We equip district hospitals and remote clinics that have no sonographer on site. Each orders a patient-side cart: a wheeled cabinet with a robotic arm that holds an ultrasound probe and follows the hand of a doctor elsewhere.

1. About 60 carts a year, built to hospital orders.
2. The patient lies on a couch, skin 800 mm above the floor and 480 mm ahead of the cabinet's front. The probe must stand upright anywhere on a strip 250 mm long across the cart. At the strip's middle it must tilt 30° toward and away from the cart, and 15° to each side.
3. The probe presses with up to 40 N along its axis and bears 20 N from the side. Above either, the arm must stop.
4. Payload 5 kg at any reach. Tool face to ISO 9409-1-50-4-M6.
5. If power fails, the arm holds still and a nurse frees the patient by hand, with no tool and no push toward the patient. Probes, with their cables, are also changed without tools.
6. It carries our scanner (360 x 310 mm, 6 kg, four M4 threads underneath at 300 x 150 mm), two probes with 26 x 20 mm handles, and a 15-inch VESA 75 monitor that can be turned.
7. Mass 120 kg at most. One person wheels it up a 10° ramp with no more than 250 N.
8. Made ready for moving: at most 950 mm wide, 1,300 long and 1,800 high.
9. 230 V mains through an IEC C14 inlet, 800 W at most.
10. Gel and disinfectant wipes daily; the arm to IP54.
11. Our workshop must be able to repair the arm down to single bearings and boards.
12. The maker is a machining and sheet-metal shop with assembly benches. It has no injection moulding, and its fitters lift at most 25 kg by hand.

## Design

## What the couch asks of the arm

The skin lies about 650 mm ahead of the arm's axis. The shoulder axis stands at 950 + 23.2 + 66 = 1,039 mm. With links of 425 and 392 mm the wrist reaches 817 mm. The farthest case at the strip's middle is the probe pointing 30° toward the cart, which puts the wrist 688 mm from the shoulder.

Of the wrist joints, contact loads wrist 1 most: 20 N x 0.256 m + 40 N x 0.095 m = 8.9 Nm. The payload loads the shoulder most: 5 x 9.81 x 0.94 m = 46 Nm, and the arm's own weight adds an estimated 56 Nm.

## Main choices

| Question | Chosen | Rejected, and why |
|---|---|---|
| How to reach the couch | Six-axis arm on the deck | Horizontal slide: a bar of 850 mm, drawn in to 450 mm of reach, ends 400 mm behind the axis, where the scanner stands |
| Joint sizes | Large for base, shoulder and elbow; small for the wrist | One size: large gears and motors in the wrist add 3 x 1.42 kg, so 34 Nm at 0.82 m. The shoulder would need 136 Nm |
| What carries the arm | Welded steel frame | Load-bearing covers: they could not come off for service |
| Probe coupling | Slot open to the side | Bayonet: it leaves its seat only by moving toward the patient |

## Six joints from two modules

Each joint has a frameless motor, a 101:1 strain wave reducer with its own crossed roller bearing, a brake, two encoders and a drive board. A strain wave gear suits a probe that must not rattle against skin. Screws, set screws and sliding bearing seats let a module come apart for repair.

| Axis | Needs, Nm | Rated / peak, Nm |
|---|---|---|
| Base | 18 (20 N at 0.9 m) | 108 / 150 |
| Shoulder | about 102 | 108 / 150 |
| Elbow | about 49, half of it payload | 108 / 150 |
| Wrist 1 | 8.9 | 11 / 28 |
| Wrist 2 | 5.1 | 11 / 28 |
| Wrist 3 | under 1 | 11 / 28 |

The large motor gives 1.5 x 101 x 0.72 = 109 Nm. In the wrist the gear sets the limit. The upper tube, 86 mm across, sees 102 Nm / 14,300 mm³ = 7 MPa at its bored end.

A sprung pin drops between the arms of a star wheel when current fails. The star is clamped between friction linings, so it slips instead of shocking the gear. In the large joint it slips at 2 x 0.35 x 160 N x 16 mm = 1.8 Nm; the load asks 102 / 101 = 1.0 Nm.

The joints have no hard stops. A safety board limits their angles and keeps wrist and tool beyond two planes, 100 mm before the cabinet and 450 mm above the floor.

## Letting go of the patient

The holder's tongue lies in an open slot without undercut. One thumb screw with a cone point draws it home. Three turns withdraw its point by 2.4 mm, more than the 2.1 mm that it stands in the tongue, and the holder slides out sideways. A ball plunger keeps the loose holder from dropping. The side load asks 20 N x 0.147 m = 2.9 Nm of this joint; 400 N of draw, at least 15 mm from the tilting edge, holds 6 Nm.

The probe cable lies outside the arm in a slit wrap with open clips, so it changes with its probe. A clip on the tool flange keeps its pull off the force sensor.

## Standing and rolling

A 10 mm base plate carries four box-section posts, two rails and a 12 mm arm plate. If the cart rocks on two casters, 120 kg x 9.81 / 2 = 589 N at 0.25 m bends a front leg with 147 Nm, which is 126 MPa over its width of 70 mm. At 8 mm it would be 197 of the steel's 235 MPa. The arm's foot bolts through the milled deck; 102 Nm puts about 0.55 kN on each M8 of the loaded pair.

The front legs reach out under the arm. With the casters trailing inward, the tipping line is 279 mm ahead of the arm's axis. The cart without its arm resists with about 96 kg x 9.81 x 0.36 m = 339 Nm, if its centre of mass is at the cabinet's middle. The stretched arm asks about 40 Nm. Four screw-down feet steady the cart during a scan.

## Making 60 a year

| Pieces | Material | Process and what it asks |
|---|---|---|
| Base, arm plate, handle stalks | Steel S235 | Laser cut, threads tapped; flat parts |
| Posts, rails, handle bar | Steel S235 | Sawn section, welded |
| Side covers, panels | Aluminium 5052, 1.5 mm | Laser, rolled or folded; single-curved faces |
| Joint housings | Aluminium A356 | Investment cast, fits milled; 4 and 3 mm walls |
| Elbow | Aluminium A356 | Sand cast round one core |
| Foot, flanges, hubs, tube ends | Aluminium 6061 | Turned |
| Deck, probe clamps | Aluminium 6061 | Milled |
| Rotor shafts, wire tubes | Steel 16MnCr5 | Turned; seal tracks hardened and ground |
| Brake stars, thrust washers | Stainless 304, 301 | Laser cut |
| Joint caps, cups, recesses | PA12 | Powder printed, painted; no mould |
| Scanner tray | ABS | Vacuum formed, 3° draft |
| Probe liners | Silicone | Pressed in a two-plate mould |

Gears, motors, bearings, force sensor, controller, isolating transformer, casters and monitor arm are bought.

## Wiring through the joints

Loose strands run through a tube in each joint that turns with the output, so they twist and do not rub on the rotor. The 48 V cores are 1.5 mm² as far as the elbow. A 6.3 A fuse there protects 0.5 mm² cores to the wrist. Mains passes the transformer before it reaches controller and 24 V supply.

## Assembly and service

1. Build the modules on the bench and join them with the links; the base gets its foot and board once the shoulder is on. The arm is under 20 kg by estimate.
2. Weld and coat the frame. It weighs about 41 kg, so a hoist lifts it on to trestles for feet and casters, and down to the floor. Then fit top cover, handle and deck.
3. Lower the arm on two dowels and bolt it from below.
4. Fit monitor arm, tray, scanner and tool, then the electrics from the open sides.
5. Close the covers with 20 screws. They come off again without disturbing arm or scanner.

## Check against the brief

| Need | Verdict |
|---|---|
| Upright strip, tilts at its middle | Met: the wrist needs 688 of 817 mm, and the base, nearest its limit, turns 12 of 15° at the strip's left end, seen from the front. There sideways tilt falls to about 7° one way |
| 40 N and 20 N | Met in torque, 8.9 of 11 Nm; the stopping function is to be tested |
| 5 kg at any reach | To be tested: about 102 of 108 Nm with the load's centre at the tool face, a thin margin on an estimated weight. If the weighed arm asks more than 108, the shoulder needs a larger gear and motor |
| Hold and release without power | Holding still is missed: the shoulder's rotor may turn 60° before its pin catches, if the pin first lands on an arm of the star, and 60° / 101 at 0.9 m lets the arm sink about 9 mm, to which the elbow adds about 5. The large module needs a spring-set friction brake, which grips at any angle, instead of pin and star; its room and heat have to be worked out, and its weight at the elbow against the shoulder's spare 6 Nm. Wrist 1 may sink another 60° / 101 at 0.095 m, or 1 mm, so the small module needs such a brake too, unless its gear's friction is shown to hold the tool. Release under load is to be tested |
| Scanner, probes, monitor, tool face, C14 inlet, probe change without tools | Met: tray drilled 300 x 150 mm for M4, liners for 26 x 20 mm, VESA 75 head that pans 45°, four M6 on a 50 mm circle, 6 A inlet, thumb screw and hand-opened bands |
| 120 kg | Not shown yet: estimated 116.3 kg as drawn, which leaves 3.7 for cables and the new brakes. Their weight has to be worked out, and any excess taken out of the frame. A 12 mm base, a steel shelf, and covers and panels of 1.2 mm steel would make it 129 |
| 250 N on the ramp | To be tested: 120 x 9.81 x sin 10° = 204 N, which leaves 46 N for rolling; if the casters take more, they need larger wheels |
| Size for moving | Met: about 830 wide, 1,140 long and 1,480 high, with monitor swung in and probe drawn in to 450 mm |
| 800 W | To be measured: the two supplies at their limits would give 850 W, and draw more, so the controller slows the arm when its 48 V supply gives 370 W. With supplies of 87% efficiency and a transformer of 93%, (370 + 250) / (0.87 x 0.93) = 766 W, which leaves 34 W for the controller's own boards. Both efficiencies are assumed; if the cart draws over 800 W, the 370 must be set lower |
| IP54 and wiping | To be tested |
| Repair to single parts | Met for boards and ball bearings; the output bearing changes with its gear unit, and bonded stators and rotors with housing or shaft. Will the buyer take the gear unit as one spare part? |
| No injection moulding, 25 kg lifts | No moulding: met. Lifts: met, by hand for the arm and by hoist for the welded frame of about 41 kg |

Weak spots: the holder has no breakaway, and the joint limits and the two planes exist only in the safety board. A force sensor with one channel would be backed only by a coarser estimate from motor currents that trips at 80 N. So the sensor has two separate channels in its one body, either of which stops the arm at 40 or 20 N. The joint limits and the planes are checked in two channels as well: one reads the motor encoders and the other the output encoders, each with its own processor on drive boards and safety board. The breakaway stays open: how far the arm runs on after a force stop must be worked out, and decides whether the holder needs one.

I haven't yet drawn the friction brakes into the model that follows, and I won't release it without them.

design.py (build123d, millimetres) builds the pieces and their assembly, and ends with product, the parts list, where each made piece names the folder of its shop programs. Its other words: bodies: what moves as one, the first standing still; joins: how the copies of a body hold; joints: a tree, each at 0 in the pose drawn; stops: copies that meet at the end of a range; loops: pins that close a linkage; couples: gears, screws, belts and cables; cables: drawn only; order: each copy with the way it comes from, and how far; show: about six seconds of the product at work; carries: the load of its use; yearly: how many are made in a year; spec: the ratings, loads, sizes and flows of such a product; drives: what moves each axis; tools: tool points with their payload. Part 1 of 5:

FILE: design.py
"""Patient cart of a remote ultrasound system: a six-axis arm with force sensor and probe on a wheeled cabinet."""

import math
from dataclasses import dataclass
from functools import cache

from build123d import *


# Pose, in degrees
BASE_TURN = 11  # from straight ahead
SHOULDER_RISE = 51  # upper arm above the level
ELBOW_BEND = -65
WRIST_1_BEND = 3
WRIST_2_TURN = -90
WRIST_3_TURN = 56
# The joints have no stops, and the bare arm turns 360 each way. On the cart the safety board holds these limits, from the drawn pose, and the safety planes.
# They leave 100 between shoulder and tray, the stop button free from above, and 25 to deck, monitor and scanner lid however those are set. Wrist 1's are centred on the upright probe at couch height
WORK_LIMITS = {"base": (-15, 30), "shoulder": (-30, 45), "elbow": (-60, 75), "wrist 1": (-125, 45), "wrist 2": (-60, 60), "wrist 3": (-90, 180)}
HAND_GAP, LOWEST_Z, GUARD_R = 100, 450, 50  # the safety planes, before the cabinet and over the floor; the balls round wrist and tool that they stop
RATIO = 101  # rotor turns to one of the output
JOINT_SPEED = 90


@dataclass(frozen=True)
class WaveSpring:
    """A stock wave spring of flat wire, which gives newtons at its fitted height."""

    bore: float
    outside: float
    fitted: float
    free: float
    newtons: float
    turns: int


class Large:
    """Joint module of base, shoulder and elbow. z runs from the seam to the cap, x to the side port. Its inside is"""

    name = "Large"
    r, wall, face_z = 58, 4, 2
    port_z, port_x, port_r, port_core_r, blend = 66, 69.85, 56.8, 46.5, 4
    neck_r, band_w, band_t, seam_z = 56.3, 11, 1.5, -5.2  # the band covers the radial screws
    spigot_r, spigot_l, spigot_bore_r, seam_m, seam_l, seam_n = 51, 10, 42.5, 4, 12, 8
    flange_r, web_t, seam_pin_l = 54.8, 6, 10
    window = (44, 50, 81)  # cable way from port to barrel: wide, high, middle
    rim_z, rim_slope, cap_z, cap_slope, cap_edge, cap_wall = 114, 15, 134.5, 5, 10, 2.5
    post_at, post_r, cap_m, cap_l, well_floor = 50.5, 3.8, 3, 12, 6
    # strain wave gear unit, size 25
    gear_r, gear_z, gear_grip, gear_bolt_r, gear_m, gear_l = 55, 40, 17, 51, 4, 25
    gear_n, gear_start, out_n = 12, 0, 16
    spline_r, race_r, cup_r, out_bolt_r, out_l, wave_r = 42.5, 45, 31.5, 38.5, 12, 11.5
    shaft_seal, tube_seal, seal_z = (24, 32, 4), (18, 24, 4), 36.5  # lip seals: bore, outside, wide
    brim_ring, face_ring, seam_ring = (92, 1.5), (66, 1.5), (107, 1.5)  # O-rings: bore, cord
    floor_z, ledge_z, sleeve_z, sleeve_r = 45, 50, 80, 42
    stator_r, stator_bore_r, stack, winding = 38, 23.5, (53, 73), 4
    rotor_bore_r, rotor_z = 15, (52, 74)
    bearing, front_z, rear_z = (25, 37, 7), 42, 76  # 6805
    rotor_spring = WaveSpring(30.5, 36.5, 2, 3.2, 100, 1)
    plate_r, plate_t, plate_bolt_r, plate_m, plate_l = 46, 6.5, 42.3, 3, 12
    shaft_bore_r, shaft_end_z, star_seat_r, star_z, star_t, star_r = 9.75, 103, 11.5, 89.5, 2, 24
    star_hub_r, star_undercut, pin_stroke, thrust_t, flats = 20, 15, 4, 2, 21.4
    lining, shim_t = (32, 40, 0.5), 0.5  # bore, outside, thick
    # On the linings' inner edge the star slips at 2 faces x 0.35 x 160 N x 16 mm = 1.8 Nm. Shims of 0.1 to 1 (145 to 178 N) set each brake to 1.7 to 1.9 Nm for any friction from 0.3 to 0.4.
    # Weight and payload ask 1 Nm of the shoulder's. Bedded in it slips at 2.15 Nm at most, which is 217 of the gear's momentary 284 Nm
    star_spring = WaveSpring(27, 35, 4, 8.4, 160, 3)
    hub_r, disc_r, set_m, set_l, set_hole = 15, 28.5, 2.5, 6, 1.6
    tube_bearing, tube_bearing_z, tube_bore_r = (17, 26, 5), 104, 7  # 6803
    unit_h, unit_m, unit_l, unit_holes = 10, 2.5, 6, (40, 9.5)
    solenoid, lead_r, lead_d = (28, 52, 12), 32, 4.5
    pillar_r, pillar_m, pillar_l, board_r = 40.5, 3, 30, 45
    # All sockets lie flat on top of the board, under 10 to 18 of room. Pairs: the wire tube's side, the port's side
    core_d, core_h, core_pitch, riser_r = 2.2, 2.6, 5, 49.5  # 1.5 mm2 cores; XT30PW sockets, 5.2 high when mated
    power_x, tie_x, bus_x, bus_y, wrist_outlet = (-28, 30.5), (-11.5, 42), (-16.5, 38), -9, (-28, 13)
    motor_r, phase_d, phase_pitch, socket_r = 41, 1.4, 4, 42.5  # two 0.5 mm2 cores a phase
    rated, peak = 108, 150  # 1.5 Nm x 101 x 0.72 of efficiency; the peak is the controller's limit


class Small:
    """Joint module of the three wrist axes, laid out as the large one. Its inside is"""

    name = "Small"
    r, wall, face_z = 37.5, 3, 1.6
    port_z, port_x, port_r, port_core_r, blend = 48, 46.65, 36.8, 31, 3
    neck_r, band_w, band_t, seam_z = 36.3, 8.8, 1.2, -4.1
    spigot_r, spigot_l, spigot_bore_r, seam_m, seam_l, seam_n = 32, 8, 25.3, 3, 10, 6
    flange_r, web_t, seam_pin_l = 34.8, 4, 8
    window = (26, 32, 55)
    rim_z, rim_slope, cap_z, cap_slope, cap_edge, cap_wall = 75, 20, 102, 0, 10, 2.5
    post_at, post_r, cap_m, cap_l, well_floor = 31.3, 3, 2.5, 10, 5
    # strain wave gear unit, size 14
    gear_r, gear_z, gear_grip, gear_bolt_r, gear_m, gear_l = 35, 27.5, 14, 32, 3, 20
    gear_n, gear_start, out_n = 8, 22.5, 8
    spline_r, race_r, cup_r, out_bolt_r, out_l, wave_r = 25, 27, 18, 22, 10, 6.75
    shaft_seal, tube_seal, seal_z = (14, 21, 3), (11, 17, 4), 25
    brim_ring, face_ring, seam_ring = (56, 1), (37.5, 1), (67, 1.5)
    floor_z, ledge_z, sleeve_z, sleeve_r = 31, 34.5, 57, 25
    stator_r, stator_bore_r, stack, winding = 22, 13.5, (39, 51), 3
    rotor_bore_r, rotor_z = 9, (38, 52)
    bearing, front_z, rear_z = (15, 24, 5), 29, 55  # 6802
    rotor_spring = WaveSpring(19.5, 23.5, 1.6, 3.5, 60, 1)
    plate_r, plate_t, plate_bolt_r, plate_m, plate_l = 28, 5.5, 25.2, 2.5, 10
    shaft_bore_r, shaft_end_z, star_seat_r, star_z, star_t, star_r = 5.75, 74, 6.75, 65, 1.5, 13
    star_hub_r, star_undercut, pin_stroke, thrust_t, flats = 10.2, 18, 3, 0.8, 12.6
    lining, shim_t = (15, 20, 0.5), 0
    star_spring = WaveSpring(15, 20, 2.7, 6.3, 35, 3)  # unshimmed, the star slips at 0.14 to 0.27 Nm; weight and payload ask 0.08, the gear allows 0.38
    hub_r, disc_r, set_m, set_l, set_hole = 11, 16, 2, 5, 1.3
    tube_bearing, tube_bearing_z, tube_bore_r = (10, 19, 5), 75, 4  # 6800
    unit_h, unit_m, unit_l, unit_holes = 8, 2, 5, (22.5, 7)
    solenoid, lead_r, lead_d = (18.5, 32, 9), 18.3, 3
    pillar_r, pillar_m, pillar_l, board_r = 23.6, 2.5, 25, 27
    core_d, core_h, core_pitch, riser_r = 1.4, 1, 2, 31  # 0.5 mm2 cores; Pico-Lock sockets, 2 high when mated, under 10.4 of room
    power_x, tie_x, bus_x, bus_y = (-16.5, 15), (-8, 22.5), (-12.8, 17.7), -7
    motor_r, phase_d, phase_pitch, socket_r = 25, 1, 1.5, 25  # 0.25 mm2 cores
    rated, peak = 11, 28  # the gear's limits; the motor would give 14 and 43 Nm


# Both modules: where things stand round the axis, from the port
CAP_ANGLES = (45, 135, 225, 315)
PLATE_ANGLES = (68, 158, 248, 338)
PILLAR_ANGLES = (25, 145, 265)
SOLENOID_ANGLE, READER_ANGLE, READER_SOCKET_ANGLE, LEAD_ANGLE = 298, 212, 240, 90
SET_ANGLE, SEAM_PIN_ANGLE = 180, 180  # the set screws are reached over the low side of the rim
STAR_ARMS, SEAM_PIN_D, SEAL_WALL, SEAL_LEAD, SHIM_BORE = 6, 3, 2.5, 2, 25
GASKET_GAP, GASKET_T = 1, 1.5
TAB_T, DISC_T, BOARD_T = 1.5, 0.8, 1.6
RING_BORE_R, RING_R, RING_T, RING_TRACK_R, RING_GAP = 8, 15, 1, 11.2, 1.4  # the output encoder's two-track ring; its chip, 0.9 high, hangs in the gap
PAIR_D, SIGNAL_H, TIE_W, TIE_T, TIE_HOLE = 1.4, 1.5, 1.8, 0.8, 2.2  # the twisted bus pair, the height of signal leads over the board, the harness ties
PRELOAD = 0.1  # how far a wave spring or a seal's lip is drawn into each face that it presses
EDGE_BREAK = 0.3  # on cut edges that a hand meets
SLIP, BOND, PRESS, K5, N7, H7 = 0.025, 0.025, 0.015, 0.005, 0.01, 0.008  # on the radius; the last three are bearing seats

# Links
UPPER_ARM, FOREARM, WRIST_OFFSET = 425, 392.25, 109.15
FOOT_R, FOOT_H, FOOT_EDGE, FOOT_BOLT_R, FOOT_DOWEL_R = 74.5, 23.2, 4, 66, 60
FOOT_DOWEL, FOOT_DOWEL_DEPTH, FOOT_SLOT = (8, 16), 9, (10, 8.03)  # the second dowel's slot is so long and wide
FORE_START, FORE_SCREWS, LAP, LAP_PIN_L = 68, 6, 20, 8
FORE_DROP = Large.port_x - WRIST_OFFSET + Small.port_x + Small.port_z  # from the elbow's seam to the forearm's axis
ELBOW_WALL, ELBOW_SIDE_R = 4.5, 49
WRAP_D, UPPER_TIES, FORE_TIES = 13, (68, 95, (52, 262)), (50, 95, (30, 245))  # the cable wrap; its ties' reach, angle and places along the tube
WRAP_GAP, BAND_W, BAND_T, BAND_BITE = 10, 8, 1.5, 0.3  # the mouth of its clips; the bands that keep it shut


class Upper:
    """The upper arm's drawn tube. Both ends are bored to seat_r, and bonded and pinned on their plugs; the pins fit one way only."""

    joint, r, bore_r, seat_r, plug_bore_r = Large, 43, 40, 40.3, 36
    collar, collar_r, collar_edge = 6, 57.8, 4.5
    pin_d, pin_angles = 5, (0, 110, 250)
    length = UPPER_ARM - 2 * (Large.port_x + collar)


class Fore:
    """The forearm's tube, which has screws beside its one pin."""

    joint, r, bore_r, seat_r, plug_bore_r = Small, 35, 32, 32.3, 26
    collar, collar_r, collar_edge = 6, Small.r, 2.5
    pin_d, pin_angles = 3, (0,)
    length = FOREARM - Small.port_x - collar - FORE_START


# Tool, along z from the flange's face, which is ISO 9409-1-50-4-M6
FLANGE_L, FLANGE_FACE_R, FLANGE_PILOT_R, FLANGE_BOLT_R, FLANGE_ROOM_Z = 34.3, 31.5, 15.75, 25, -19
SOCKET_ANGLE, SOCKET_Z = 120, -14.5
TOOL_BOARD_R, TOOL_BOARD_SCREW_Y, TOOL_BOARD_LIFT, TOOL_BOARD_SOCKETS = 25, 20, 2, (-13, -9, 22)  # mouths of 48 V, bus and outlet
CLIP_ANGLE, CLIP_Z, CLIP_EYE, CLIP_GAP, PROBE_CABLE_D = 260, -23, (-8, 3.7), 4, 5
SENSOR_R, SENSOR_Z, ADAPTER_R, ADAPTER_Z, COUPLING_R, COUPLING_Z = 34, 14, 33, 27, 25, 43
SLIDE_ANGLE, TONGUE_L, TONGUE_W, TONGUE_H, TONGUE_EDGE, TONGUE_PLAY = 60, 36, 20, 10, 0.8, 0.1  # the quick change's slot and tongue
LOCK_Z, LOCK_L, LOCK_KNOB_R, SEAT_D, SEAT_HOLE, SEAT_DRAW = 22, 30, 10, 6, 2.5, 0.4  # the lock screw and its cone seat, which lies SEAT_DRAW beside it
DETENT_L, DETENT_BALL_R = 12, 1.5
STEM_W, STEM_Y, STEM_Z, STEM_SCREW_X, STEM_SCREW_Z = 26, (-17, -5), 31, 7, 37
CLAMP_W, CLAMP_T, CLAMP_Z, CLAMP_SCREW_X = 44, 19, (79, 125), 18.5
CLAMP_PANEL, CLAMP_PANEL_Z, CLAMP_PANEL_DEPTH = (36, 26, 3.5), 108, 0.5
NEST_W, NEST_L, NEST_DEPTH, NEST_R = 31, 38, 13, 3.5  # the liners' nest
LIP_T, LIP_L, LIP_SQUEEZE, LIP_GROOVE = 1.5, 5, 0.3, (2, 0.8)  # a liner's ends as squeezed, and the groove that each bulges into
GRIP_W, GRIP_T, GRIP_R, PROBE_TIP_Z = 26, 20, 7, 174

# Cabinet, in the cart's own frame: the arm stands at x = 0, y = 0 and the front looks along -y
DECK_Z, DECK_T, DECK_W, DECK_Y, DECK_R, DECK_EDGE = 950, 32, 486, (-160, 85), 50, 7
DECK_BOLTS = [(x, y) for x in (-205, 205) for y in (-105, 30)]
STOP_H, STOP_PANEL_T, SLOT_X = 36, 5, 100
DECK_PORT, DECK_PORT_D, DECK_LEADS = (172, 36), 25, ((0, -6, 4), (5, 3, 4), (-5, 3, 4))  # passes an HDMI plug; monitor, video and control leads
TOP_PORT_D, TOP_LEADS, CAMERA_PORT_D = 22.4, ((-4, 0, 4), (4, 0, 3.5)), 18  # scanner's supply and force sensor; the camera's hole passes a USB-A plug
DECK_POCKET, DECK_SKIN, DECK_BORE_R = (142, -36, 100, 190), 8, 46  # middle x and y, wide, long
CABINET_Y, CABINET_D, CABINET_HALF_W, CORNER_R, TAPER = 80, 504, 259, 50, 2.7
TOP_Z, TOP_T, TOP_EDGE = DECK_Z - DECK_T, 12, 8
FRAME_Z = TOP_Z - TOP_T
SHEET_T, COVER_Z, PANEL_HALF_W, PANEL_GAP, PANEL_LIP = 1.5, (174, FRAME_Z - 0.5), 147, 0.6, 16
COVER_SCREWS, PANEL_SCREWS = ((182, 849), (182, 552), (158, 260)), ((134, 849), (134, 260))  # x, z
SLOT_W, VENT_Z, VENT_PITCH, VENT_L, VENT_STEP = 3, 785, 9, 33, 41
LOUVRE_Z, LOUVRE_PITCH, LOUVRE_L, LOUVRE_COUNT = (543, 420), 11.3, 204, 7
RECESS_Z, RECESS_W, RECESS_H, RECESS_R, RECESS_DEPTH, RECESS_TURN, RECESS_IN = 693, 38, 100, 8, 20, 12, 44
BOSS_R, BOSS_BORE_R, BOSS_PILOT_R, BOSS_FLOOR, BOSS_HOLE, BOSS_FLANGE = 8.5, 6, 7, 4, 6.5, (19, 44, 2)
CUP_X, CUP_Z, CUP_Y, CUP_R, CUP_H, CUP_FLOOR, CUP_SCREW_Z, CUP_SCREW_Y = 322, 836, (-25, 80), 40, 78, 64, -42, 8
CUP_PLATE = (120, 60, 2)  # bonded behind each cup
STOP_AT, BUTTONS_AT, CAMERA_SCREWS, CAMERA_LEAD = (-174, 125), ((120, -90), (162, -90)), ((-14, -138), (14, -138)), (0, -134)

# Frame and base
BASE_Z, BASE_T, LEG_L, LEG_W, LEG_CAP_H = 160, 10, 165, 70, 12
BASE_TOP = BASE_Z + BASE_T
BASE_CORNER = (CABINET_HALF_W - CORNER_R - round((FRAME_Z - BASE_TOP) * math.tan(math.radians(TAPER))), CABINET_D / 2 - CORNER_R)
LEG_SCREWS = (85, 125)
LEG_ANGLE, FRONT_LEG_ANGLE, FRONT_LEG_L = 45, 60, 230  # the front legs reach out under the arm
POST_X, POST_Y, POST_W, POST_T, POST_WALL = 158, 204, 80, 40, 2
RAIL_X, RAIL_W, RAIL_WALL, RAIL_L = 138, 40, 3, 2 * POST_Y + POST_T
POST_TOP = FRAME_Z - RAIL_W
BOSS_L = CABINET_D / 2 - SHEET_T - POST_Y - POST_T / 2
ARM_PLATE_W, ARM_PLATE_Y = 444, (-148, 72)
TOP_SCREWS_Y = (105, 290)
STEADY_AT, STEADY_L, STEADY_FOOT_L, STEADY_LIFT = (200, 168), 85, 95, 25
RIVET_NUT_HOLE, RIVET_NUT_HEAD, RIVET_NUT_L, CLINCH_HOLE = 6, 7.5, 10, 5.4  # both M4
SHELF_Z, SHELF_W, SHELF_T, SHELF_LIP = 560, 380, 2, 28
SHELF_GAP, BRACKET_W, BRACKET_LEG, BRACKET_HOLE, BRACKET_SLOT = 4, 30, 26, 17, (11, 5)  # the slots take up 3 mm each way of the welded frame
HANDLE_AT, HANDLE_L, HANDLE_D, HANDLE_WALL = (575, 965), 440, 32, 2  # y and z of the push bar
STALK_T, STALK_H, STALK_KNEE_Y, STALK_BOLTS_Y = 8, 36, 440, (160, 272)
STALK_X, RAIL_Z = RAIL_X - RAIL_W / 2 - STALK_T / 2, POST_TOP + RAIL_W / 2
WHEEL_R, CASTER_TRAIL, CASTER_TURNS = 62.5, 42, (100, 80, 75, 110)

# Electrics: middle x and y, and the offsets of the screws
TRANSFORMER_AT, CONTROLLER_AT, CONTROLLER_FEET = (0, -45), (0, 165), (142, 60)
CONTROLLER_LIFT, INTAKE_W, INTAKE_PITCH = 25, 10, 22  # the gap round the controller's foot, 23,000 mm2, is wider than the 19,600 of the slots under it
CONTROLLER_SPACER = (5, CONTROLLER_LIFT, 8, 12)
EARTH_AT = ((130, -30), (130, 10), (195, 120), (-195, 40), (-20, -141), (20, 301))  # studs for the inlet's earth, the terminals', and each cover and panel
EARTH_STUD_X, EARTH_STUD_Z = -60, 215
COMPUTER_AT, COMPUTER_FEET = (-60, 140), (103, 60)
SUPPLY_AT, SUPPLY_FEET = (-52, -40), (92, 30)
ROUTER_AT, ROUTER_FEET = (125, 160), (40, 68)
TERMINALS_AT, TERMINAL_FEET = (115, -40), (58, 0)
SHELF_PORT, SHELF_PORT_D = (110, 40), 50
FANS_AT, FAN_W, FAN_HOLES, INLET_AT, INLET_CUT, INLET_HOLES = ((-52, 740), (52, 740)), 92, 82.5, (85, 235), (48, 28), 20
ANTENNA_AT, ANTENNA_M, LAN_AT, LAN_M = (0, 835), 12, (-85, 600), 22  # on the rear panel
ARM_PLUG_AT, ARM_PLUG_L = (50, 420), 35  # x and z on the controller's front

# Tray and scanner
TRAY_W, TRAY_Y, TRAY_Z, TRAY_H, TRAY_R, TRAY_EDGE, TRAY_WALL, TRAY_SKIRT, TRAY_DRAFT = 496, (165, 515), 1007, 48, 28, 7, 2.7, 2.8, 3
TRAY_TILT, TRAY_PLATE, TRAY_PILLARS_Y, TRAY_PILLAR_D = 6, (430, 314, 6), (195, 245), 30  # the tray rises to the rear
PILLAR_DOWEL, PILLAR_DOWEL_X, PILLAR_DOWEL_DEPTH = (3, 12), 10.5, 7  # clocks a pillar within 0.3 degrees, which moves its foot 0.05
TRAY_MID = sum(TRAY_Y) / 2
SCANNER_W, SCANNER_X, SCANNER_Y, SCANNER_T, LID_W, LID_H, LID_T, LID_LEAN = 360, 15, (190, 500), 30, 346, 268, 26, 13
KEYS, KEYS_SUNK, LID_GAP = (SCANNER_W - 30, 210, 350), 8.5, 4.5  # wide, long and middle; the lid shuts over the knobs
SCANNER_FEET, SCANNER_FEET_Y, SCANNER_FOOT_H = (150, 75), 365, 2
PLUGS_Y = (228, 325)

# Monitor and its swing arm
SWING_AT, SWING_FOOT_H, SWING_PIVOT, SWING_L, SWING_TURN, SWING_RISE, SWING_SCREW_Y = (148, -10), 26, (40, 26), 270, -8, 52, 13
MONITOR_W, MONITOR_H, MONITOR_T, MONITOR_TURN, MONITOR_TILT, VESA = 345, 266, 36, 10, 5, 75
MONITOR_KEYS_X, MONITOR_KEYS_Z = (98, 114), -121
SWING_LINK, PAN_X, TILT_Y, VESA_Y = (-10, 0, 10), 44, -28, -21  # the parallel link's pins from the arm's; from pivot to pan axis, tilt axis and VESA face
SWIVEL_RANGE, LIFT_RANGE, PAN_RANGE, TILT_RANGE = [-5, 60], [-35, 5], [-10, 35], [-10, 15]  # the stops keep the monitor out of the arm's sweep

# Standard sizes: pitch, clearance hole, cap screw's head and key
PITCH = {2: 0.4, 2.5: 0.45, 3: 0.5, 4: 0.7, 5: 0.8, 6: 1, 8: 1.25, 12: 1.75}
CLEAR = {2: 2.4, 2.5: 2.9, 3: 3.4, 4: 4.5, 5: 5.5, 6: 6.6, 8: 9, 12: 13.5}
HEAD = {2: 3.8, 2.5: 4.5, 3: 5.5, 4: 7, 5: 8.5, 6: 10, 8: 13, 12: 18}
KEY = {2: 1.5, 2.5: 2, 3: 2.5, 4: 3, 5: 4, 6: 5, 8: 6, 12: 10}
SINK, SUNK = 2.24, 0.2  # a countersunk head's width over its thread, and how far it lies under the face
ON_BASE = (Align.CENTER, Align.CENTER, Align.MIN)
UNDER = (Align.CENTER, Align.CENTER, Align.MAX)
FLIP = Rot(180, 0, 0)


# ---------------------------------------------------------------- features

def cos(degrees):
    return math.cos(math.radians(degrees))


def tan(degrees):
    return math.tan(math.radians(degrees))


def polar(r, degrees):
    return r * math.cos(math.radians(degrees)), r * math.sin(math.radians(degrees))


def spread(count):
    """Even angles, half a step off the x axis."""
    return [(k + 0.5) * 360 / count for k in range(count)]


def circle_of(r, angles, z, down=False):
    """Places on a bolt circle; down: their z points down."""
    return [Pos(*polar(r, a), z) * (FLIP if down else Location()) for a in angles]


def radially(r, angles, z):
    """Places round a barrel, their z pointing outward."""
    return [Rot(0, 0, a) * Pos(r, 0, z) * Rot(0, 90, 0) for a in angles]


def four(x, y, z=0, at=(0, 0)):
    """Places at the corners of a rectangle, or at the ends of a line."""
    return [Pos(at[0] + u, at[1] + v, z) for u in (-x, x) for v in ((-y, y) if y else (0,))]


def raised(places, by):
    return [p * Pos(0, 0, by) for p in places]


def outline(*points, on=Plane.XZ):
    """A closed sketch through points. A third number breaks that corner: a chamfer, or a radius if negative."""
    with BuildSketch(on) as sketch:
        with BuildLine():
            Polyline(*[p[:2] for p in points], close=True)
        make_face()
        for u, v, size in (p for p in points if len(p) == 3):
            corner = sketch.vertices().sort_by_distance((u, v, 0))[0]
            chamfer(corner, size) if size > 0 else fillet(corner, -size)
    return sketch.sketch


def rounded(w, h, r, at=(0, 0), on=Plane.XY):
    with BuildSketch(on) as sketch:
        with Locations(at):
            RectangleRounded(w, h, r)
    return sketch.sketch


def sleeve(bore_r, r, z0, z1, mode=Mode.ADD):
    """A ring or, with no bore, a round bar about z."""
    revolve(outline((bore_r, z0), (r, z0), (r, z1), (bore_r, z1)), Axis.Z, mode=mode)


@dataclass
class Holes:
    """Like holes. Each place is a mouth, with z out of the hole. kind: drill, tap or ream; bore: a counterbore's width and depth."""

    places: list
    d: float
    depth: float
    kind: str = "drill"
    blind: bool = False
    sunk: float = 0  # thread size of a countersunk screw
    bore: tuple = ()
    fine: float = 0  # pitch, if not coarse
    cone: float = 0  # width of any other countersink
    bottomed: bool = False  # a blind hole that the reamer cuts to a flat end

    @property
    def pitch(self):
        return self.fine or PITCH[self.d]

    @property
    def drill_d(self):
        return round(self.d - {"drill": 0, "ream": 0.2}[self.kind] if self.kind != "tap" else self.d - self.pitch, 2)

    @property
    def drill_depth(self):
        return self.depth + (self.blind and not self.bottomed) * {"drill": 0, "ream": 1, "tap": self.kind == "tap" and 2 * self.pitch}[self.kind]

    @property
    def sink_d(self):
        return round(SINK * self.sunk + 2 * SUNK, 2) if self.sunk else self.cone


def drill(*patterns):
    for h in patterns:
        r, core, above = h.d / 2, h.drill_d / 2, 1.1 if h.sink_d else 0.3
        mouth = [(r, above)]
        if h.sink_d:
            mouth = [(h.sink_d / 2 + above, above), (r, r - h.sink_d / 2)]
        if h.bore:
            mouth = [(h.bore[0] / 2, above), (h.bore[0] / 2, -h.bore[1]), (r, -h.bore[1])]
        end = [(r, -h.depth), (0, -h.depth)]
        if h.blind and not h.bottomed:
            end = [(r, -h.depth), *([(core, -h.depth), (core, -h.drill_depth)] if h.kind != "drill" else []), (0, -h.drill_depth - core * tan(31))]
        tool = revolve(outline((0, above), *mouth, *end), Axis.Z, mode=Mode.PRIVATE)
        with Locations(*h.places):
            add(tool, mode=Mode.SUBTRACT)


def hexagon(across, z0, z1, mode=Mode.ADD):
    with BuildSketch(Plane.XY.offset(z0)) as sketch:
        RegularPolygon(across / 2, 6, major_radius=False)
    extrude(sketch.sketch, z1 - z0, mode=mode)


# ---------------------------------------------------------------- standard parts

@cache
def cap_screw(m, length):
    with BuildPart() as screw:
        revolve(outline((0, -length), (m / 2, -length, m / 10), (m / 2, 0), (HEAD[m] / 2, 0), (HEAD[m] / 2, m, m / 10), (0, m)), Axis.Z)
        hexagon(KEY[m], 0.45 * m, m, Mode.SUBTRACT)
    return screw.part


@cache
def sunk_screw(m, length):
    with BuildPart() as screw:
        revolve(outline((0, -length), (m / 2, -length, m / 10), (m / 2, (1 - SINK) * m / 2), (SINK * m / 2, 0), (0, 0)), Axis.Z)
        hexagon(0.63 * m, -0.44 * m, 0, Mode.SUBTRACT)
    return screw.part


@cache
def flange_screw(length):
    with BuildPart() as screw:
        revolve(outline((0, -length), (2, -length, 0.4), (2, 0), (4.7, 0), (4.7, 0.8), (3.6, 0.8), (3.6, 2.2, -1.3), (0, 2.2)), Axis.Z)
        hexagon(2.5, 0.8, 2.2, Mode.SUBTRACT)
    return screw.part


@cache
def cone_screw(m, length, hole_d):
    """A set screw whose point sits on the edge of a cross hole at z = 0."""
    tip = m / 8 - hole_d / 2
    with BuildPart() as screw:
        revolve(outline((0, tip), (m / 2, tip, 3 * m / 8), (m / 2, tip + length), (0, tip + length)), Axis.Z)
        hexagon(m / 2, tip + length - 0.8 * m, tip + length, Mode.SUBTRACT)
    return screw.part


@cache
def tapping_screw(length):
    with BuildPart() as screw:
        revolve(outline((0, -length), (0.35, -length), (1.75, 2.8 - length), (1.75, 0), (3.3, 0), (3.3, 2.9, 1.1), (0, 2.9)), Axis.Z)
    return screw.part


@cache
def nut(m, across, high):
    with BuildPart() as piece:
        hexagon(across, 0, high)
        sleeve(0, m / 2, 0, high, Mode.SUBTRACT)
    return piece.part


@cache
def lock_nut(m, across, high, over_insert):
    with BuildPart() as piece:
        add(nut(m, across, high))
        revolve(outline((m / 2, high), (0.47 * across, high), (0.4 * across, over_insert), (m / 2, over_insert)), Axis.Z)
    return piece.part


@cache
def clinch_nut():
    with BuildPart() as piece:
        revolve(outline((2, -0.9), (CLINCH_HOLE / 2, -0.9), (CLINCH_HOLE / 2, 0), (3.95, 0), (3.95, 2), (2, 2)), Axis.Z)
    return piece.part


@cache
def rivet_nut(wall):
    """As set: its head lies flush, its shank is upset behind the wall."""
    r, head = RIVET_NUT_HOLE / 2, RIVET_NUT_HEAD / 2
    with BuildPart() as piece:
        revolve(outline((2.2, 0), (head, 0), (r, r - head), (r, -wall), (r + 1, -wall), (r + 1, -wall - 0.8), (r, -wall - 1), (r, -RIVET_NUT_L), (2, -RIVET_NUT_L), (2, -4), (2.2, -4)), Axis.Z)
    return piece.part


def rivet_nut_holes(places, wall):
    return Holes(places, RIVET_NUT_HOLE, wall, cone=RIVET_NUT_HEAD)


@cache
def grommet(hole_d, wall, bore_d, lip=1.5):
    r, bore = hole_d / 2, bore_d / 2
    with BuildPart() as piece:
        revolve(outline((bore, lip), (r + lip, lip), (r + lip, 0), (r, 0), (r, -wall), (r + lip, -wall), (r + lip, -wall - lip), (bore, -wall - lip)), Axis.Z)
    return piece.part


def split_seal(hole_d, wall, leads):
    """A slit rubber plug that closes on its cables, in a hole that passes their plugs. leads: x, y and diameter."""
    with BuildPart() as piece:
        add(grommet(hole_d, wall, 0))
        drill(*[Holes([Pos(x, y, 2)], d, wall + 4) for x, y, d in leads])
    return piece.part


def o_ring(size):
    with BuildPart() as piece:
        Torus(sum(size) / 2, size[1] / 2)
    return piece.part


def face_groove(size, z, into):
    """Squeezes an O-ring by a quarter."""
    r, cord = sum(size) / 2, size[1]
    sleeve(r - 0.7 * cord, r + 0.7 * cord, z, z + into * 0.75 * cord, Mode.SUBTRACT)


def lip_seal(size):
    """Open toward -z."""
    bore, r, wide = size[0] / 2 - PRELOAD, size[1] / 2, size[2]
    with BuildPart() as piece:
        revolve(outline((r - 1, 0), (r, 0), (r, wide, 0.3), (bore + 0.7, wide), (bore, 1.2), (bore, 0.7), (bore + 0.8, 0.7), (bore + 1.3, wide - 1), (r - 1, wide - 1)), Axis.Z)
    return piece.part


def wave_spring(spring, z):
    bore, r, t = spring.bore / 2, spring.outside / 2, 0.35
    rise = (spring.fitted + 2 * PRELOAD - t) / spring.turns
    with BuildPart() as piece:
        for k in range(spring.turns + 1):
            level = z - PRELOAD + k * rise
            sleeve(bore, r, level, level + t)
            if k < spring.turns:
                with Locations((0, 0, level + t)), PolarLocations((bore + r) / 2, 4, 45 * k):
                    Box(r - bore - 0.4, 2 * t, rise - t, align=ON_BASE)
    return piece.part


@cache
def dowel(d, length):
    with BuildPart() as pin:
        revolve(outline((0, 0), (d / 2, 0, d / 10), (d / 2, length, d / 10), (0, length)), Axis.Z)
    return pin.part


@cache
def ring(bore_r, r, z0, z1):
    with BuildPart() as piece:
        sleeve(bore_r, r, z0, z1)
    return piece.part


def race_r(bearing):
    """Where a ball bearing's inner ring ends."""
    return (bearing[0] + 0.32 * (bearing[1] - bearing[0])) / 2


@cache
def bearing_ring(seat_r, free_r, wide):
    with BuildPart() as piece:
        revolve(outline((seat_r, 0, 0.3), (free_r, 0), (free_r, wide / 2 - 1), (free_r + 1, wide / 2), (free_r, wide / 2 + 1), (free_r, wide), (seat_r, wide, 0.3)), Axis.Z)
    return piece.part


def inner_ring(bearing):
    return bearing_ring(bearing[0] / 2, race_r(bearing), bearing[2])


def outer_ring(bearing):
    return bearing_ring(bearing[1] / 2, race_r(bearing) + 0.25, bearing[2])


# ---------------------------------------------------------------- joint modules

def port(j):
    """The mouth of the side port: z out of it, x toward the cap."""
    return Location(Plane((j.port_x, 0, j.port_z), x_dir=(0, 0, 1), z_dir=(1, 0, 0)))


def rim_plane(j, above=0):
    """The slanted seam between housing and cap."""
    return Plane(Pos(0, 0, j.rim_z) * Rot(0, -j.rim_slope, 0)).offset(above)


def post_tops(j):
    return [Pos(x, y, round(j.rim_z + x * tan(j.rim_slope) - 4)) for x, y in (polar(j.post_at, a) for a in CAP_ANGLES)]


def plate_z(j):
    return j.sleeve_z + j.plate_t


def board_z(j):
    return plate_z(j) + j.pillar_l


def unit_places(j, angle):
    return [Rot(0, 0, angle) * Pos(j.unit_holes[0], side * j.unit_holes[1], plate_z(j)) for side in (-1, 1)]


def seam_places(j):
    return radially(j.neck_r, spread(j.seam_n), j.seam_z)


def seam_holes(j, at=Location()):
    return Holes([at * p for p in seam_places(j)], CLEAR[j.seam_m], j.neck_r - j.spigot_r + 0.5, sunk=j.seam_m)


def seam_pin_places(j, r):
    return radially(r, [SEAM_PIN_ANGLE], j.seam_z)


def spigot_holes(j):
    wall = j.spigot_r - j.spigot_bore_r + 0.5
    return [Holes(radially(j.spigot_r, spread(j.seam_n), j.seam_z), j.seam_m, wall, "tap"), Holes(seam_pin_places(j, j.spigot_r), SEAM_PIN_D, wall, "ream")]


def keyway_size(j):
    """How far out a seam's keyway reaches, its width and its depth."""
    return j.spigot_bore_r + j.seam_pin_l + 1.1, SEAM_PIN_D + 0.03, 2 - j.seam_z


def keyway(j):
    """Takes the spigot's pin, so that a seam closes at one angle only."""
    reach, wide, deep = keyway_size(j)
    return extrude(rounded(10, wide, 1.25, (reach - 5, 0), Plane(Rot(0, 0, SEAM_PIN_ANGLE))), -deep, mode=Mode.PRIVATE)


def barrel(j, stock=0):
    """The housing's outside: barrel and side port, blended. stock: metal left on the faces that are machined."""
    with BuildPart() as outside:
        Cylinder(j.r, 4 * j.cap_z, rotation=(0, 0, 180))
        with BuildSketch(Plane.YZ):
            with Locations((0, j.port_z)):
                Circle(j.port_r)
        extrude(amount=j.port_x + stock)
        fillet(outside.edges().filter_by(GeomType.BSPLINE), j.blend)
        split(bisect_by=Plane.XY.offset(j.face_z - stock))
        split(bisect_by=rim_plane(j), keep=Keep.BOTTOM)
    return outside.part


def through_r(j):
    return race_r(j.bearing) + 0.8


def gear_room(j, stock=0):
    """The gear's pocket; the boss of the shaft seal stands in it."""
    r, floor, through, seal = j.gear_r + SLIP - stock, j.gear_z - stock, through_r(j) - stock, j.shaft_seal[1] / 2 - stock
    boss, top, shoulder = j.shaft_seal[1] / 2 + SEAL_WALL + stock, j.seal_z - stock, j.seal_z + j.shaft_seal[2] - stock
    cast, lead = ((-1,), ()) if stock else ((), (0.4,))
    with BuildPart() as room:
        revolve(outline((0, -10), (r, -10), (r, floor, *cast), (boss, floor, *cast), (boss, top), (seal, top, *lead), (seal, shoulder), (through, shoulder),
                        (through, j.front_z + stock), (0, j.front_z + stock)), Axis.Z)
    return room.part


def motor_room(j, stock=0):
    """All that is hollow behind the bulkhead; the motor sleeve, its bosses and the cap's posts stand in it."""
    seat, stator, inside, top = j.bearing[1] / 2 + H7, j.stator_r + BOND, j.r - j.wall, j.cap_z + 10
    hub_z, sleeve_z, ledge = j.front_z + j.bearing[2], j.sleeve_z + stock, j.gear_bolt_r - j.gear_m
    lead = () if stock else (0.4,)
    with BuildPart() as room:
        revolve(outline((0, j.front_z + stock), (seat - stock, j.front_z + stock), (seat - stock, hub_z, *lead), (seat + 3, hub_z), (seat + 3, j.floor_z, -1),
                        (stator - 1.2, j.floor_z, -1), (stator - 1.2, j.stack[0] + stock), (stator - stock, j.stack[0] + stock), (stator - stock, sleeve_z, *lead),
                        (j.sleeve_r, sleeve_z), (j.sleeve_r, j.floor_z, -1), (ledge, j.floor_z, -1), (ledge, j.ledge_z), (inside, j.ledge_z, -1), (inside, top), (0, top)), Axis.Z)
        with Locations(*circle_of(j.plate_bolt_r, PLATE_ANGLES, j.gear_z)):
            Cylinder(j.plate_bolt_r - j.stator_r - 0.6, sleeve_z - j.gear_z, align=ON_BASE, mode=Mode.SUBTRACT)
        for top_at, angle in zip(post_tops(j), CAP_ANGLES):
            with BuildSketch(Plane.XY.offset(j.gear_z)):
                with Locations(Rot(0, 0, angle) * Pos(j.post_at + j.post_r, 0)):
                    SlotCenterToCenter(2 * j.post_r, 2 * j.post_r)
            extrude(amount=top_at.position.Z - j.gear_z, mode=Mode.SUBTRACT)
    return room.part


def port_room(j):
    """The hollow of the port, with the window through which the harness enters the barrel."""
    with BuildPart() as room:
        with BuildSketch(Plane.YZ):
            with Locations((0, j.port_z)):
                Circle(j.port_core_r)
        extrude(amount=j.port_x + 10)
        Cylinder(j.r, 4 * j.cap_z, rotation=(0, 0, 180), mode=Mode.SUBTRACT)
        extrude(rounded(*j.window[:2], 8, (0, j.window[2]), Plane.YZ), j.port_x)
        Cylinder(j.r - j.wall, 4 * j.cap_z, rotation=(0, 0, 180), mode=Mode.SUBTRACT)
    return room.part


def gear_angles(j):
    """The gear's screws stand between the cap's posts."""
    return [j.gear_start + k * 360 / j.gear_n for k in range(j.gear_n)]


def housing_holes(j):
    return [Holes(circle_of(j.gear_bolt_r, gear_angles(j), j.gear_z, down=True), j.gear_m, j.ledge_z - j.gear_z, "tap"),
            Holes(circle_of(j.plate_bolt_r, PLATE_ANGLES, j.sleeve_z), j.plate_m, 7, "tap", blind=True),
            Holes(post_tops(j), j.cap_m, 7.5, "tap", blind=True)]


def housing(j):
    with BuildPart() as piece:
        add(barrel(j))
        for room in (gear_room, motor_room, port_room):
            add(room(j), mode=Mode.SUBTRACT)
        revolve(outline((j.gear_r - 1, j.face_z - 1), (j.gear_r + SLIP + 1.5, j.face_z - 1), (j.gear_r - 1, j.face_z + 1.5 + SLIP)), Axis.Z, mode=Mode.SUBTRACT)
        drill(*housing_holes(j))
    return piece.part


def port_bore(r, depth):
    return revolve(outline((0, -depth), (r, -depth), (r, -0.5), (r + 1, 0.5), (0, 0.5)), Axis.Z, mode=Mode.PRIVATE)


@cache
def banded_housing(j):
    """A housing whose port takes a neighbour's output flange or a tube's end."""
    with BuildPart() as piece:
        add(housing(j))
        add(port(j) * keyway(j), mode=Mode.SUBTRACT)
        with Locations(port(j)):
            add(port_bore(j.spigot_r, j.band_w), mode=Mode.SUBTRACT)
            add(ring(j.neck_r, j.r + 5, -j.band_w, 1), mode=Mode.SUBTRACT)
        drill(seam_holes(j, port(j)))
    return piece.part


def make_base_housing():
    return banded_housing(Large)


def make_wrist_housing():
    return banded_housing(Small)


def make_arm_housing():
    return banded_housing(Large)


def dome(j, inset):
    with BuildPart() as solid:
        Cylinder(j.r - inset, 2 * j.cap_z, align=ON_BASE)
        split(bisect_by=Plane(Pos(0, 0, j.cap_z - inset) * Rot(0, -j.cap_slope, 0)), keep=Keep.BOTTOM)
        fillet(solid.faces().sort_by(Axis.Z)[-1].edges(), j.cap_edge - inset)
    return solid.part


def cap(j):
    lip_r, well_r = j.r - j.wall - 0.3, HEAD[j.cap_m] / 2 + 0.4
    with BuildPart() as lip:
        sleeve(lip_r - 1.6, lip_r, 0, j.cap_z + 10)
        split(bisect_by=rim_plane(j, -2))
        split(bisect_by=rim_plane(j, GASKET_GAP + 2), keep=Keep.BOTTOM)
    with BuildPart() as ledge:
        sleeve(lip_r - 1, j.r - 1.5, 0, j.cap_z + 10)
        split(bisect_by=rim_plane(j, GASKET_GAP))
        split(bisect_by=rim_plane(j, GASKET_GAP + 1.5), keep=Keep.BOTTOM)
    with BuildPart() as bosses:
        with Locations(*post_tops(j)):
            Cylinder(well_r + 1.2, j.cap_z, align=ON_BASE)
        add(dome(j, j.cap_wall - 1), mode=Mode.INTERSECT)
        with BuildPart(mode=Mode.SUBTRACT):
            sleeve(lip_r - 0.2, j.r, 0, j.cap_z + 10)
            split(bisect_by=rim_plane(j, GASKET_GAP + 0.5), keep=Keep.BOTTOM)
    with BuildPart() as piece:
        add(dome(j, 0))
        add(dome(j, j.cap_wall), mode=Mode.SUBTRACT)
        split(bisect_by=rim_plane(j, GASKET_GAP))
        add([ledge.part, lip.part, bosses.part])
        with Locations(*raised(post_tops(j), j.well_floor)):
            Cylinder(well_r, j.cap_z, align=ON_BASE, mode=Mode.SUBTRACT)
            Cylinder(CLEAR[j.cap_m] / 2, 4 * j.well_floor, mode=Mode.SUBTRACT)
    return piece.part


def make_large_cap():
    return cap(Large)


def make_small_cap():
    return cap(Small)


def gasket(j):
    stretch = math.hypot(1, tan(j.rim_slope))
    with BuildPart() as piece:
        with BuildSketch():
            Ellipse((j.r - 0.3) * stretch, j.r - 0.3)
            Ellipse((j.r - j.wall + 0.2) * stretch, j.r - j.wall + 0.2, mode=Mode.SUBTRACT)
        extrude(amount=GASKET_T)
    return piece.part


def make_large_gasket():
    return gasket(Large)


def make_small_gasket():
    return gasket(Small)


def output_places(j, z=0):
    return circle_of(j.out_bolt_r, spread(j.out_n), z, down=True)


def output_holes(j):
    return Holes(output_places(j), CLEAR[j.gear_m], j.web_t)


def seam_groove(j):
    """Root radius and flanks of the turning seam's O-ring groove; it squeezes the greased ring by an eighth."""
    return j.gear_r - 1.3, j.web_t - 0.5, j.web_t + 1.5


def flange_rim(j):
    """An output's outline from its rim to the wire tube's seat."""
    (root, z0, z1), lip = seam_groove(j), j.web_t + 3
    return [(j.flange_r, z0), (root, z0), (root, z1), (j.flange_r, z1), (j.flange_r, lip, 0.5), (j.spline_r + SLIP, lip, 0.5), (j.spline_r + SLIP, j.web_t), (j.tube_bearing[0] / 2, j.web_t, 0.4)]


def output_flange(j):
    with BuildPart() as piece:
        revolve(outline((j.tube_bearing[0] / 2, 0), (j.spigot_bore_r, 0), (j.spigot_bore_r, -j.spigot_l), (j.spigot_r - SLIP, -j.spigot_l, 0.6), (j.spigot_r - SLIP, 0), (j.flange_r, 0, 0.3),
                        *flange_rim(j)), Axis.Z)
        drill(output_holes(j), *spigot_holes(j))
    return piece.part


def make_large_output_flange():
    return output_flange(Large)


def make_small_output_flange():
    return output_flange(Small)


def ring_z(j):
    return board_z(j) - RING_GAP - RING_T


def tube_end_z(j):
    return ring_z(j) - 1


def carrier_screw(j, r):
    return radially(r, [SET_ANGLE], ring_z(j) - 2.6)


def tube_cross_hole(j):
    r = j.tube_bearing[0] / 2
    return Holes(carrier_screw(j, r), j.set_hole, r - j.tube_bore_r + 0.3)


def wire_tube(j):
    """Its taper leads the lip seal on to the ground outside, which is hardened under the lip."""
    r, shoulder = j.tube_bearing[0] / 2, j.tube_bearing_z - 1
    with BuildPart() as piece:
        revolve(outline((j.tube_bore_r, 0, 0.4), (r + PRESS, 0, 0.3), (r + PRESS, j.web_t), (r + 0.5, j.web_t), (r + 0.5, shoulder - 1.5), (r - K5, shoulder),
                        (r - K5, tube_end_z(j), 0.3), (j.tube_bore_r, tube_end_z(j), 0.2)), Axis.Z)
        drill(tube_cross_hole(j))
    return piece.part


def make_large_wire_tube():
    return wire_tube(Large)


def make_small_wire_tube():
    return wire_tube(Small)


def carrier_thread(j):
    return Holes(carrier_screw(j, j.tube_bearing[0] / 2 + j.set_l), j.set_m, j.set_l + 0.3, "tap")


def ring_carrier(j):
    """Holds the output encoder's ring on the wire tube by one cone screw; the harness leaves over its round mouth."""
    seat, nose, start, top = j.tube_bearing[0] / 2, race_r(j.tube_bearing) - 0.2, j.tube_bearing_z + j.tube_bearing[2] + 0.1, ring_z(j)
    with BuildPart() as piece:
        revolve(outline((seat + H7, start, 0.3), (nose, start), (nose, start + 0.4), (seat + j.set_l, start + 0.4), (seat + j.set_l, top - 1), (RING_R, top - 1), (RING_R, top),
                        (RING_BORE_R - BOND, top), (RING_BORE_R - BOND, top + RING_T), (j.tube_bore_r, top + RING_T, -0.7), (j.tube_bore_r, top - 0.85), (seat + H7, top - 0.85)), Axis.Z)
        drill(carrier_thread(j))
    return piece.part


def make_large_ring_carrier():
    return ring_carrier(Large)


def make_small_ring_carrier():
    return ring_carrier(Small)


def shaft_start_z(j):
    return j.web_t + 3 + j.tube_seal[2]


def wave_end_z(j):
    return j.gear_z - 8


def lining_z(j):
    return j.star_z - j.lining[2], j.star_z + j.star_t


def thrust_z(j):
    return lining_z(j)[0] - j.thrust_t, lining_z(j)[1] + j.lining[2]


def spring_z(j):
    return thrust_z(j)[1] + j.thrust_t


def hub_face_z(j):
    return spring_z(j) + j.star_spring.fitted + j.shim_t


def hub_screw(j, r):
    return radially(r, [SET_ANGLE], j.shaft_end_z - j.set_m / 2 - 0.8)


def shaft_cross_hole(j):
    return Holes(hub_screw(j, j.star_seat_r), j.set_hole, j.star_seat_r - j.shaft_bore_r + 0.3)

def rotor_shaft(j):
    """The front bearing passes clear over the seal's hardened track. Two flats drive the thrust washers, so that the wall stays shut between bore and brake."""
    start, seat, shoulder, rotor, track = shaft_start_z(j), j.bearing[0] / 2 + K5, race_r(j.bearing) - 0.4, j.rotor_bore_r - BOND, j.shaft_seal[0] / 2
    wave_end, front_end, collar, brake = wave_end_z(j), j.front_z + j.bearing[2], j.rotor_z[1], thrust_z(j)[0]
    with BuildPart() as piece:
        revolve(outline((j.shaft_bore_r, start), (j.wave_r - 0.3, start), (j.wave_r + PRESS, start + 1), (j.wave_r + PRESS, wave_end), (track, wave_end + SEAL_LEAD),
                        (track, j.seal_z + j.shaft_seal[2]), (seat, j.front_z), (seat, front_end), (shoulder, front_end),
                        (shoulder, j.rotor_z[0] - 2), (rotor, j.rotor_z[0] - 1), (rotor, collar), (rotor + 1, collar), (rotor + 1, collar + 1.5), (shoulder, collar + 1.5),
                        (shoulder, j.rear_z), (seat, j.rear_z), (seat, brake, 0.2), (j.star_seat_r - H7, brake), (j.star_seat_r - H7, j.shaft_end_z, 0.3),
                        (j.shaft_bore_r, j.shaft_end_z)), Axis.Z)
        with Locations((0, 0, brake)), GridLocations(0, j.flats + seat, 1, 2):
            Box(2 * seat, seat, j.shaft_end_z - brake, align=ON_BASE, mode=Mode.SUBTRACT)
        drill(shaft_cross_hole(j))
    return piece.part


def make_large_rotor_shaft():
    return rotor_shaft(Large)


def make_small_rotor_shaft():
    return rotor_shaft(Small)


def plate_holes(j):
    top = plate_z(j)
    return [Holes(circle_of(j.plate_bolt_r, PLATE_ANGLES, top), CLEAR[j.plate_m], j.plate_t),
            Holes(circle_of(j.lead_r, [LEAD_ANGLE], top), j.lead_d + 1.5, j.plate_t + 2),
            Holes(circle_of(j.pillar_r, PILLAR_ANGLES, top), j.pillar_m, j.plate_t, "tap"),
            Holes(unit_places(j, SOLENOID_ANGLE) + unit_places(j, READER_ANGLE), j.unit_m, j.plate_t, "tap")]


def bearing_plate(j):
    seat, lip, floor, pilot = j.bearing[1] / 2 + H7, through_r(j), j.rear_z + j.bearing[2] + j.rotor_spring.fitted, j.sleeve_z - 2
    hub = [(seat + 3, pilot), (seat + 3, j.rear_z)] if j.rear_z < pilot else []
    with BuildPart() as piece:
        revolve(outline((seat, j.rear_z, 0.4), (seat, floor), (lip, floor), (lip, plate_z(j)), (j.plate_r, plate_z(j), 0.3), (j.plate_r, j.sleeve_z),
                        (j.stator_r, j.sleeve_z), (j.stator_r, pilot, 0.4), *hub), Axis.Z)
        drill(*plate_holes(j))
    return piece.part


def make_large_bearing_plate():
    return bearing_plate(Large)


def make_small_bearing_plate():
    return bearing_plate(Small)


def brake_star(j):
    """Its arms widen outward, so that they meet the side of the pin and can't push it back."""
    tip, root = 0.15 * j.star_r, j.star_hub_r - 1
    waist = tip - (j.star_r - root) * tan(j.star_undercut)
    with BuildPart() as piece:
        with BuildSketch() as star:
            Circle(j.star_hub_r)
            with PolarLocations(0, STAR_ARMS):
                Polygon((root, -waist), (j.star_r, -tip), (j.star_r, tip), (root, waist), align=None)
            Circle(j.star_r, mode=Mode.INTERSECT)
            fillet(star.vertices().filter_by(lambda v: abs(v.Y) > 0.01), 0.4)
            Circle(j.star_seat_r + 0.15, mode=Mode.SUBTRACT)
        extrude(amount=j.star_t)
    return piece.part


def make_large_brake_star():
    return brake_star(Large)


def make_small_brake_star():
    return brake_star(Small)


def thrust_washer(j):
    """Carries a bonded lining, and turns with the shaft's flats."""
    with BuildPart() as piece:
        with BuildSketch():
            Circle(j.star_hub_r)
            with BuildSketch(mode=Mode.SUBTRACT):
                Circle(j.star_seat_r + 0.1)
                Rectangle(2 * j.star_hub_r, j.flats + 0.2, mode=Mode.INTERSECT)
        extrude(amount=j.thrust_t)
    return piece.part


def make_large_thrust_washer():
    return thrust_washer(Large)


def make_small_thrust_washer():
    return thrust_washer(Small)


def hub_rim_r(j):
    return j.star_spring.outside / 2 + 2


def hub_thread(j):
    return Holes(hub_screw(j, hub_rim_r(j)), j.set_m, hub_rim_r(j) - j.star_seat_r + 0.3, "tap")


def encoder_hub(j):
    """Its skirt centres the star's spring; one cone screw holds it on the shaft."""
    face, seat, top, lip = hub_face_z(j), j.tube_bearing[1] / 2 - N7, j.tube_bearing_z + j.tube_bearing[2], j.shaft_bore_r + 0.2
    relief, skirt, rim, hem = race_r(j.tube_bearing) + 0.8, j.star_spring.outside / 2 + 0.2, hub_rim_r(j), face - j.shim_t - 1.5
    with BuildPart() as piece:
        revolve(outline((j.star_seat_r, face, 0.3), (skirt, face), (skirt, hem, 0.3), (rim, hem, 0.3), (rim, j.shaft_end_z), (j.hub_r, j.shaft_end_z),
                        (j.hub_r, top, 0.3), (seat, top, 0.3), (seat, j.tube_bearing_z), (relief, j.tube_bearing_z), (relief, j.tube_bearing_z - 0.2),
                        (lip, j.tube_bearing_z - 0.2), (lip, j.shaft_end_z), (j.star_seat_r, j.shaft_end_z)), Axis.Z)
        drill(hub_thread(j))
    return piece.part


def make_large_encoder_hub():
    return encoder_hub(Large)


def make_small_encoder_hub():
    return encoder_hub(Small)


def glide_ring(j):
    """Fills the turning seam outside its O-ring, so that it wipes clean."""
    with BuildPart() as piece:
        sleeve(j.flange_r + 0.15, j.r - 0.2, 0, j.face_z - 0.2)
    return piece.part


def make_large_glide_ring():
    return glide_ring(Large)


def make_small_glide_ring():
    return glide_ring(Small)


def tie_y(j):
    return j.core_d + PAIR_D / 2 + TIE_T / 2


def tie_spots(j):
    return [(x, side * tie_y(j)) for x in j.tie_x for side in (-1, 1)]


def board_bore_r(j):
    return j.tube_bore_r + 0.5


def drive_board(j):
    with BuildPart() as piece:
        with BuildSketch():
            Circle(j.board_r)
            Circle(board_bore_r(j), mode=Mode.SUBTRACT)
            with Locations(*[polar(j.pillar_r, a) for a in PILLAR_ANGLES]):
                Circle(j.pillar_m / 2 + 0.1, mode=Mode.SUBTRACT)
            with Locations(*tie_spots(j)):
                Circle(TIE_HOLE / 2, mode=Mode.SUBTRACT)
        extrude(amount=BOARD_T)
    return piece.part


def make_large_drive_board():
    return drive_board(Large)


def make_small_drive_board():
    return drive_board(Small)


# Bought parts of a joint

def gear_thread_l(j):
    return j.out_l - j.web_t + 1.5


def gear_output(j):
    """Circular spline and the crossed roller bearing's inner ring."""
    race_z = j.gear_z - j.gear_grip - 1
    with BuildPart() as piece:
        revolve(outline((j.cup_r + 0.2, j.web_t), (j.spline_r, j.web_t, 0.3), (j.spline_r, race_z), (j.race_r, race_z), (j.race_r, j.gear_z - 2), (j.cup_r + 1.5, j.gear_z - 2),
                        (j.cup_r + 1.5, race_z), (j.cup_r + 0.2, race_z)), Axis.Z)
        drill(Holes(output_places(j, j.web_t), j.gear_m, gear_thread_l(j)))
        face_groove(j.face_ring, j.web_t, 1)
    return piece.part


def gear_places(j):
    return circle_of(j.gear_bolt_r, gear_angles(j), j.gear_z - j.gear_grip, down=True)


def flexspline(j):
    """The flexible spline with its brim, and the crossed roller bearing's outer ring."""
    with BuildPart() as piece:
        revolve(outline((j.cup_r - 0.5, j.web_t + 1), (j.cup_r, j.web_t + 1), (j.cup_r, j.gear_z - 1.9), (j.race_r + 0.05, j.gear_z - 1.9), (j.race_r + 0.05, j.gear_z - j.gear_grip),
                        (j.gear_r, j.gear_z - j.gear_grip), (j.gear_r, j.gear_z, 0.5), (j.cup_r - 0.5, j.gear_z)), Axis.Z)
        drill(Holes(gear_places(j), CLEAR[j.gear_m], j.gear_grip))
        face_groove(j.brim_ring, j.gear_z, -1)
    return piece.part


def wave_generator(j):
    """A web in its hub stops the rotor shaft and backs the tube seal."""
    start, wide = j.web_t + 2, j.cup_r / 3
    with BuildPart() as piece:
        revolve(outline((j.shaft_bore_r, start), (j.cup_r - 0.55, start), (j.cup_r - 0.55, start + wide), (j.wave_r + 4, start + wide), (j.wave_r + 4, wave_end_z(j)), (j.wave_r, wave_end_z(j)),
                        (j.wave_r, shaft_start_z(j)), (j.shaft_bore_r, shaft_start_z(j))), Axis.Z)
        sleeve(0, j.tube_seal[1] / 2, start, start + j.tube_seal[2], Mode.SUBTRACT)
    return piece.part


def brake_lining(j):
    bore, outside, thick = j.lining
    return ring(bore / 2, outside / 2, 0, thick)


def brake_shim(j):
    return ring(SHIM_BORE / 2, j.star_spring.outside / 2, hub_face_z(j) - j.shim_t, hub_face_z(j))


def stator(j):
    (z0, z1), bore, coil = j.stack, j.stator_bore_r, j.stator_r - 2
    with BuildPart() as piece:
        revolve(outline((bore, z0), (bore + 1.5, z0), (bore + 1.5, z0 - j.winding, -1.5), (coil, z0 - j.winding, -1.5), (coil, z0), (j.stator_r, z0), (j.stator_r, z1), (coil, z1),
                        (coil, z1 + j.winding, -1.5), (bore + 1.5, z1 + j.winding, -1.5), (bore + 1.5, z1), (bore, z1)), Axis.Z)
    return piece.part


def rotor(j):
    return ring(j.rotor_bore_r, j.stator_bore_r - 0.5, *j.rotor_z)


def tabs(j):
    extrude(rounded(2 * j.unit_m + 1, 2 * j.unit_holes[1] + 2 * j.unit_m + 1, j.unit_m, (j.unit_holes[0], 0)), TAB_T)
    drill(Holes([Pos(j.unit_holes[0], side * j.unit_holes[1], TAB_T) for side in (-1, 1)], CLEAR[j.unit_m], TAB_T))


def pin_axis(j):
    return Pos(0, 0, j.star_z + j.star_t / 2 - plate_z(j)) * Rot(0, 90, 0)


def plunger(j, play=0, stroke=0):
    """The pin with its collar or, with play and stroke, the room that they move in."""
    r, collar, tip = j.unit_h / 5 + play, j.solenoid[0] + 1.5 + j.pin_stroke, j.star_r + 0.8
    with BuildPart() as piece:
        with Locations(pin_axis(j)):
            add([ring(0, r, tip, collar), ring(0, r + 0.7, collar - stroke - play, collar + 2 + play)])
    return piece.part


def solenoid(j):
    """Drawn with current on; without it the spring throws the pin between the star's arms."""
    near, far, wide = j.solenoid
    with BuildPart() as piece:
        with Locations(((near + far) / 2, 0, 0)):
            Box(far - near, wide, j.unit_h, align=ON_BASE)
        tabs(j)
        add(plunger(j, SLIP, j.pin_stroke), mode=Mode.SUBTRACT)
    return piece.part


def reader(j):
    near, far = j.star_r + 1, j.unit_holes[0] + 3
    with BuildPart() as piece:
        with Locations(((near + far) / 2, 0, 0)):
            Box(far - near, j.solenoid[2], j.shaft_end_z - plate_z(j) - 1, align=ON_BASE)
        tabs(j)
    return piece.part


def spacer(m, length, stud_l, tapped_l):
    with BuildPart() as piece:
        hexagon(1.6 * m, 0, length)
        sleeve(0, m / 2, -stud_l, 0)
        sleeve(0, m / 2, length - tapped_l, length, Mode.SUBTRACT)
    return piece.part


def pillar_size(j):
    return j.pillar_m, j.pillar_l, 4, 7


def rotor_washer(j):
    return wave_spring(j.rotor_spring, j.rear_z + j.bearing[2])


def star_washer(j):
    return wave_spring(j.star_spring, spring_z(j))


def lead_grommet(j):
    return grommet(j.lead_d + 1.5, j.plate_t + 2, j.lead_d + 0.2, 0.6)


def code_disc(j):
    return ring(j.hub_r + BOND, j.disc_r, j.shaft_end_z, j.shaft_end_z + DISC_T)


def magnet_ring(j):
    return ring(RING_BORE_R, RING_R, ring_z(j), ring_z(j) + RING_T)


def harness_tie(j):
    """Binds the cores to the board, so that their twist ends before the plug."""
    wide, high = 2 * tie_y(j) - TIE_T, BOARD_T + j.core_h + j.core_d / 2
    with BuildPart() as piece:
        with BuildSketch(Plane.YZ), Locations((0, high / 2)):
            RectangleRounded(wide + 2 * TIE_T, high + 2 * TIE_T, TIE_T)
            Rectangle(wide, high, mode=Mode.SUBTRACT)
        extrude(amount=TIE_W / 2, both=True)
    return piece.part


def band(j):
    return ring(j.neck_r, j.neck_r + j.band_t, 0.1 - j.band_w, 0)
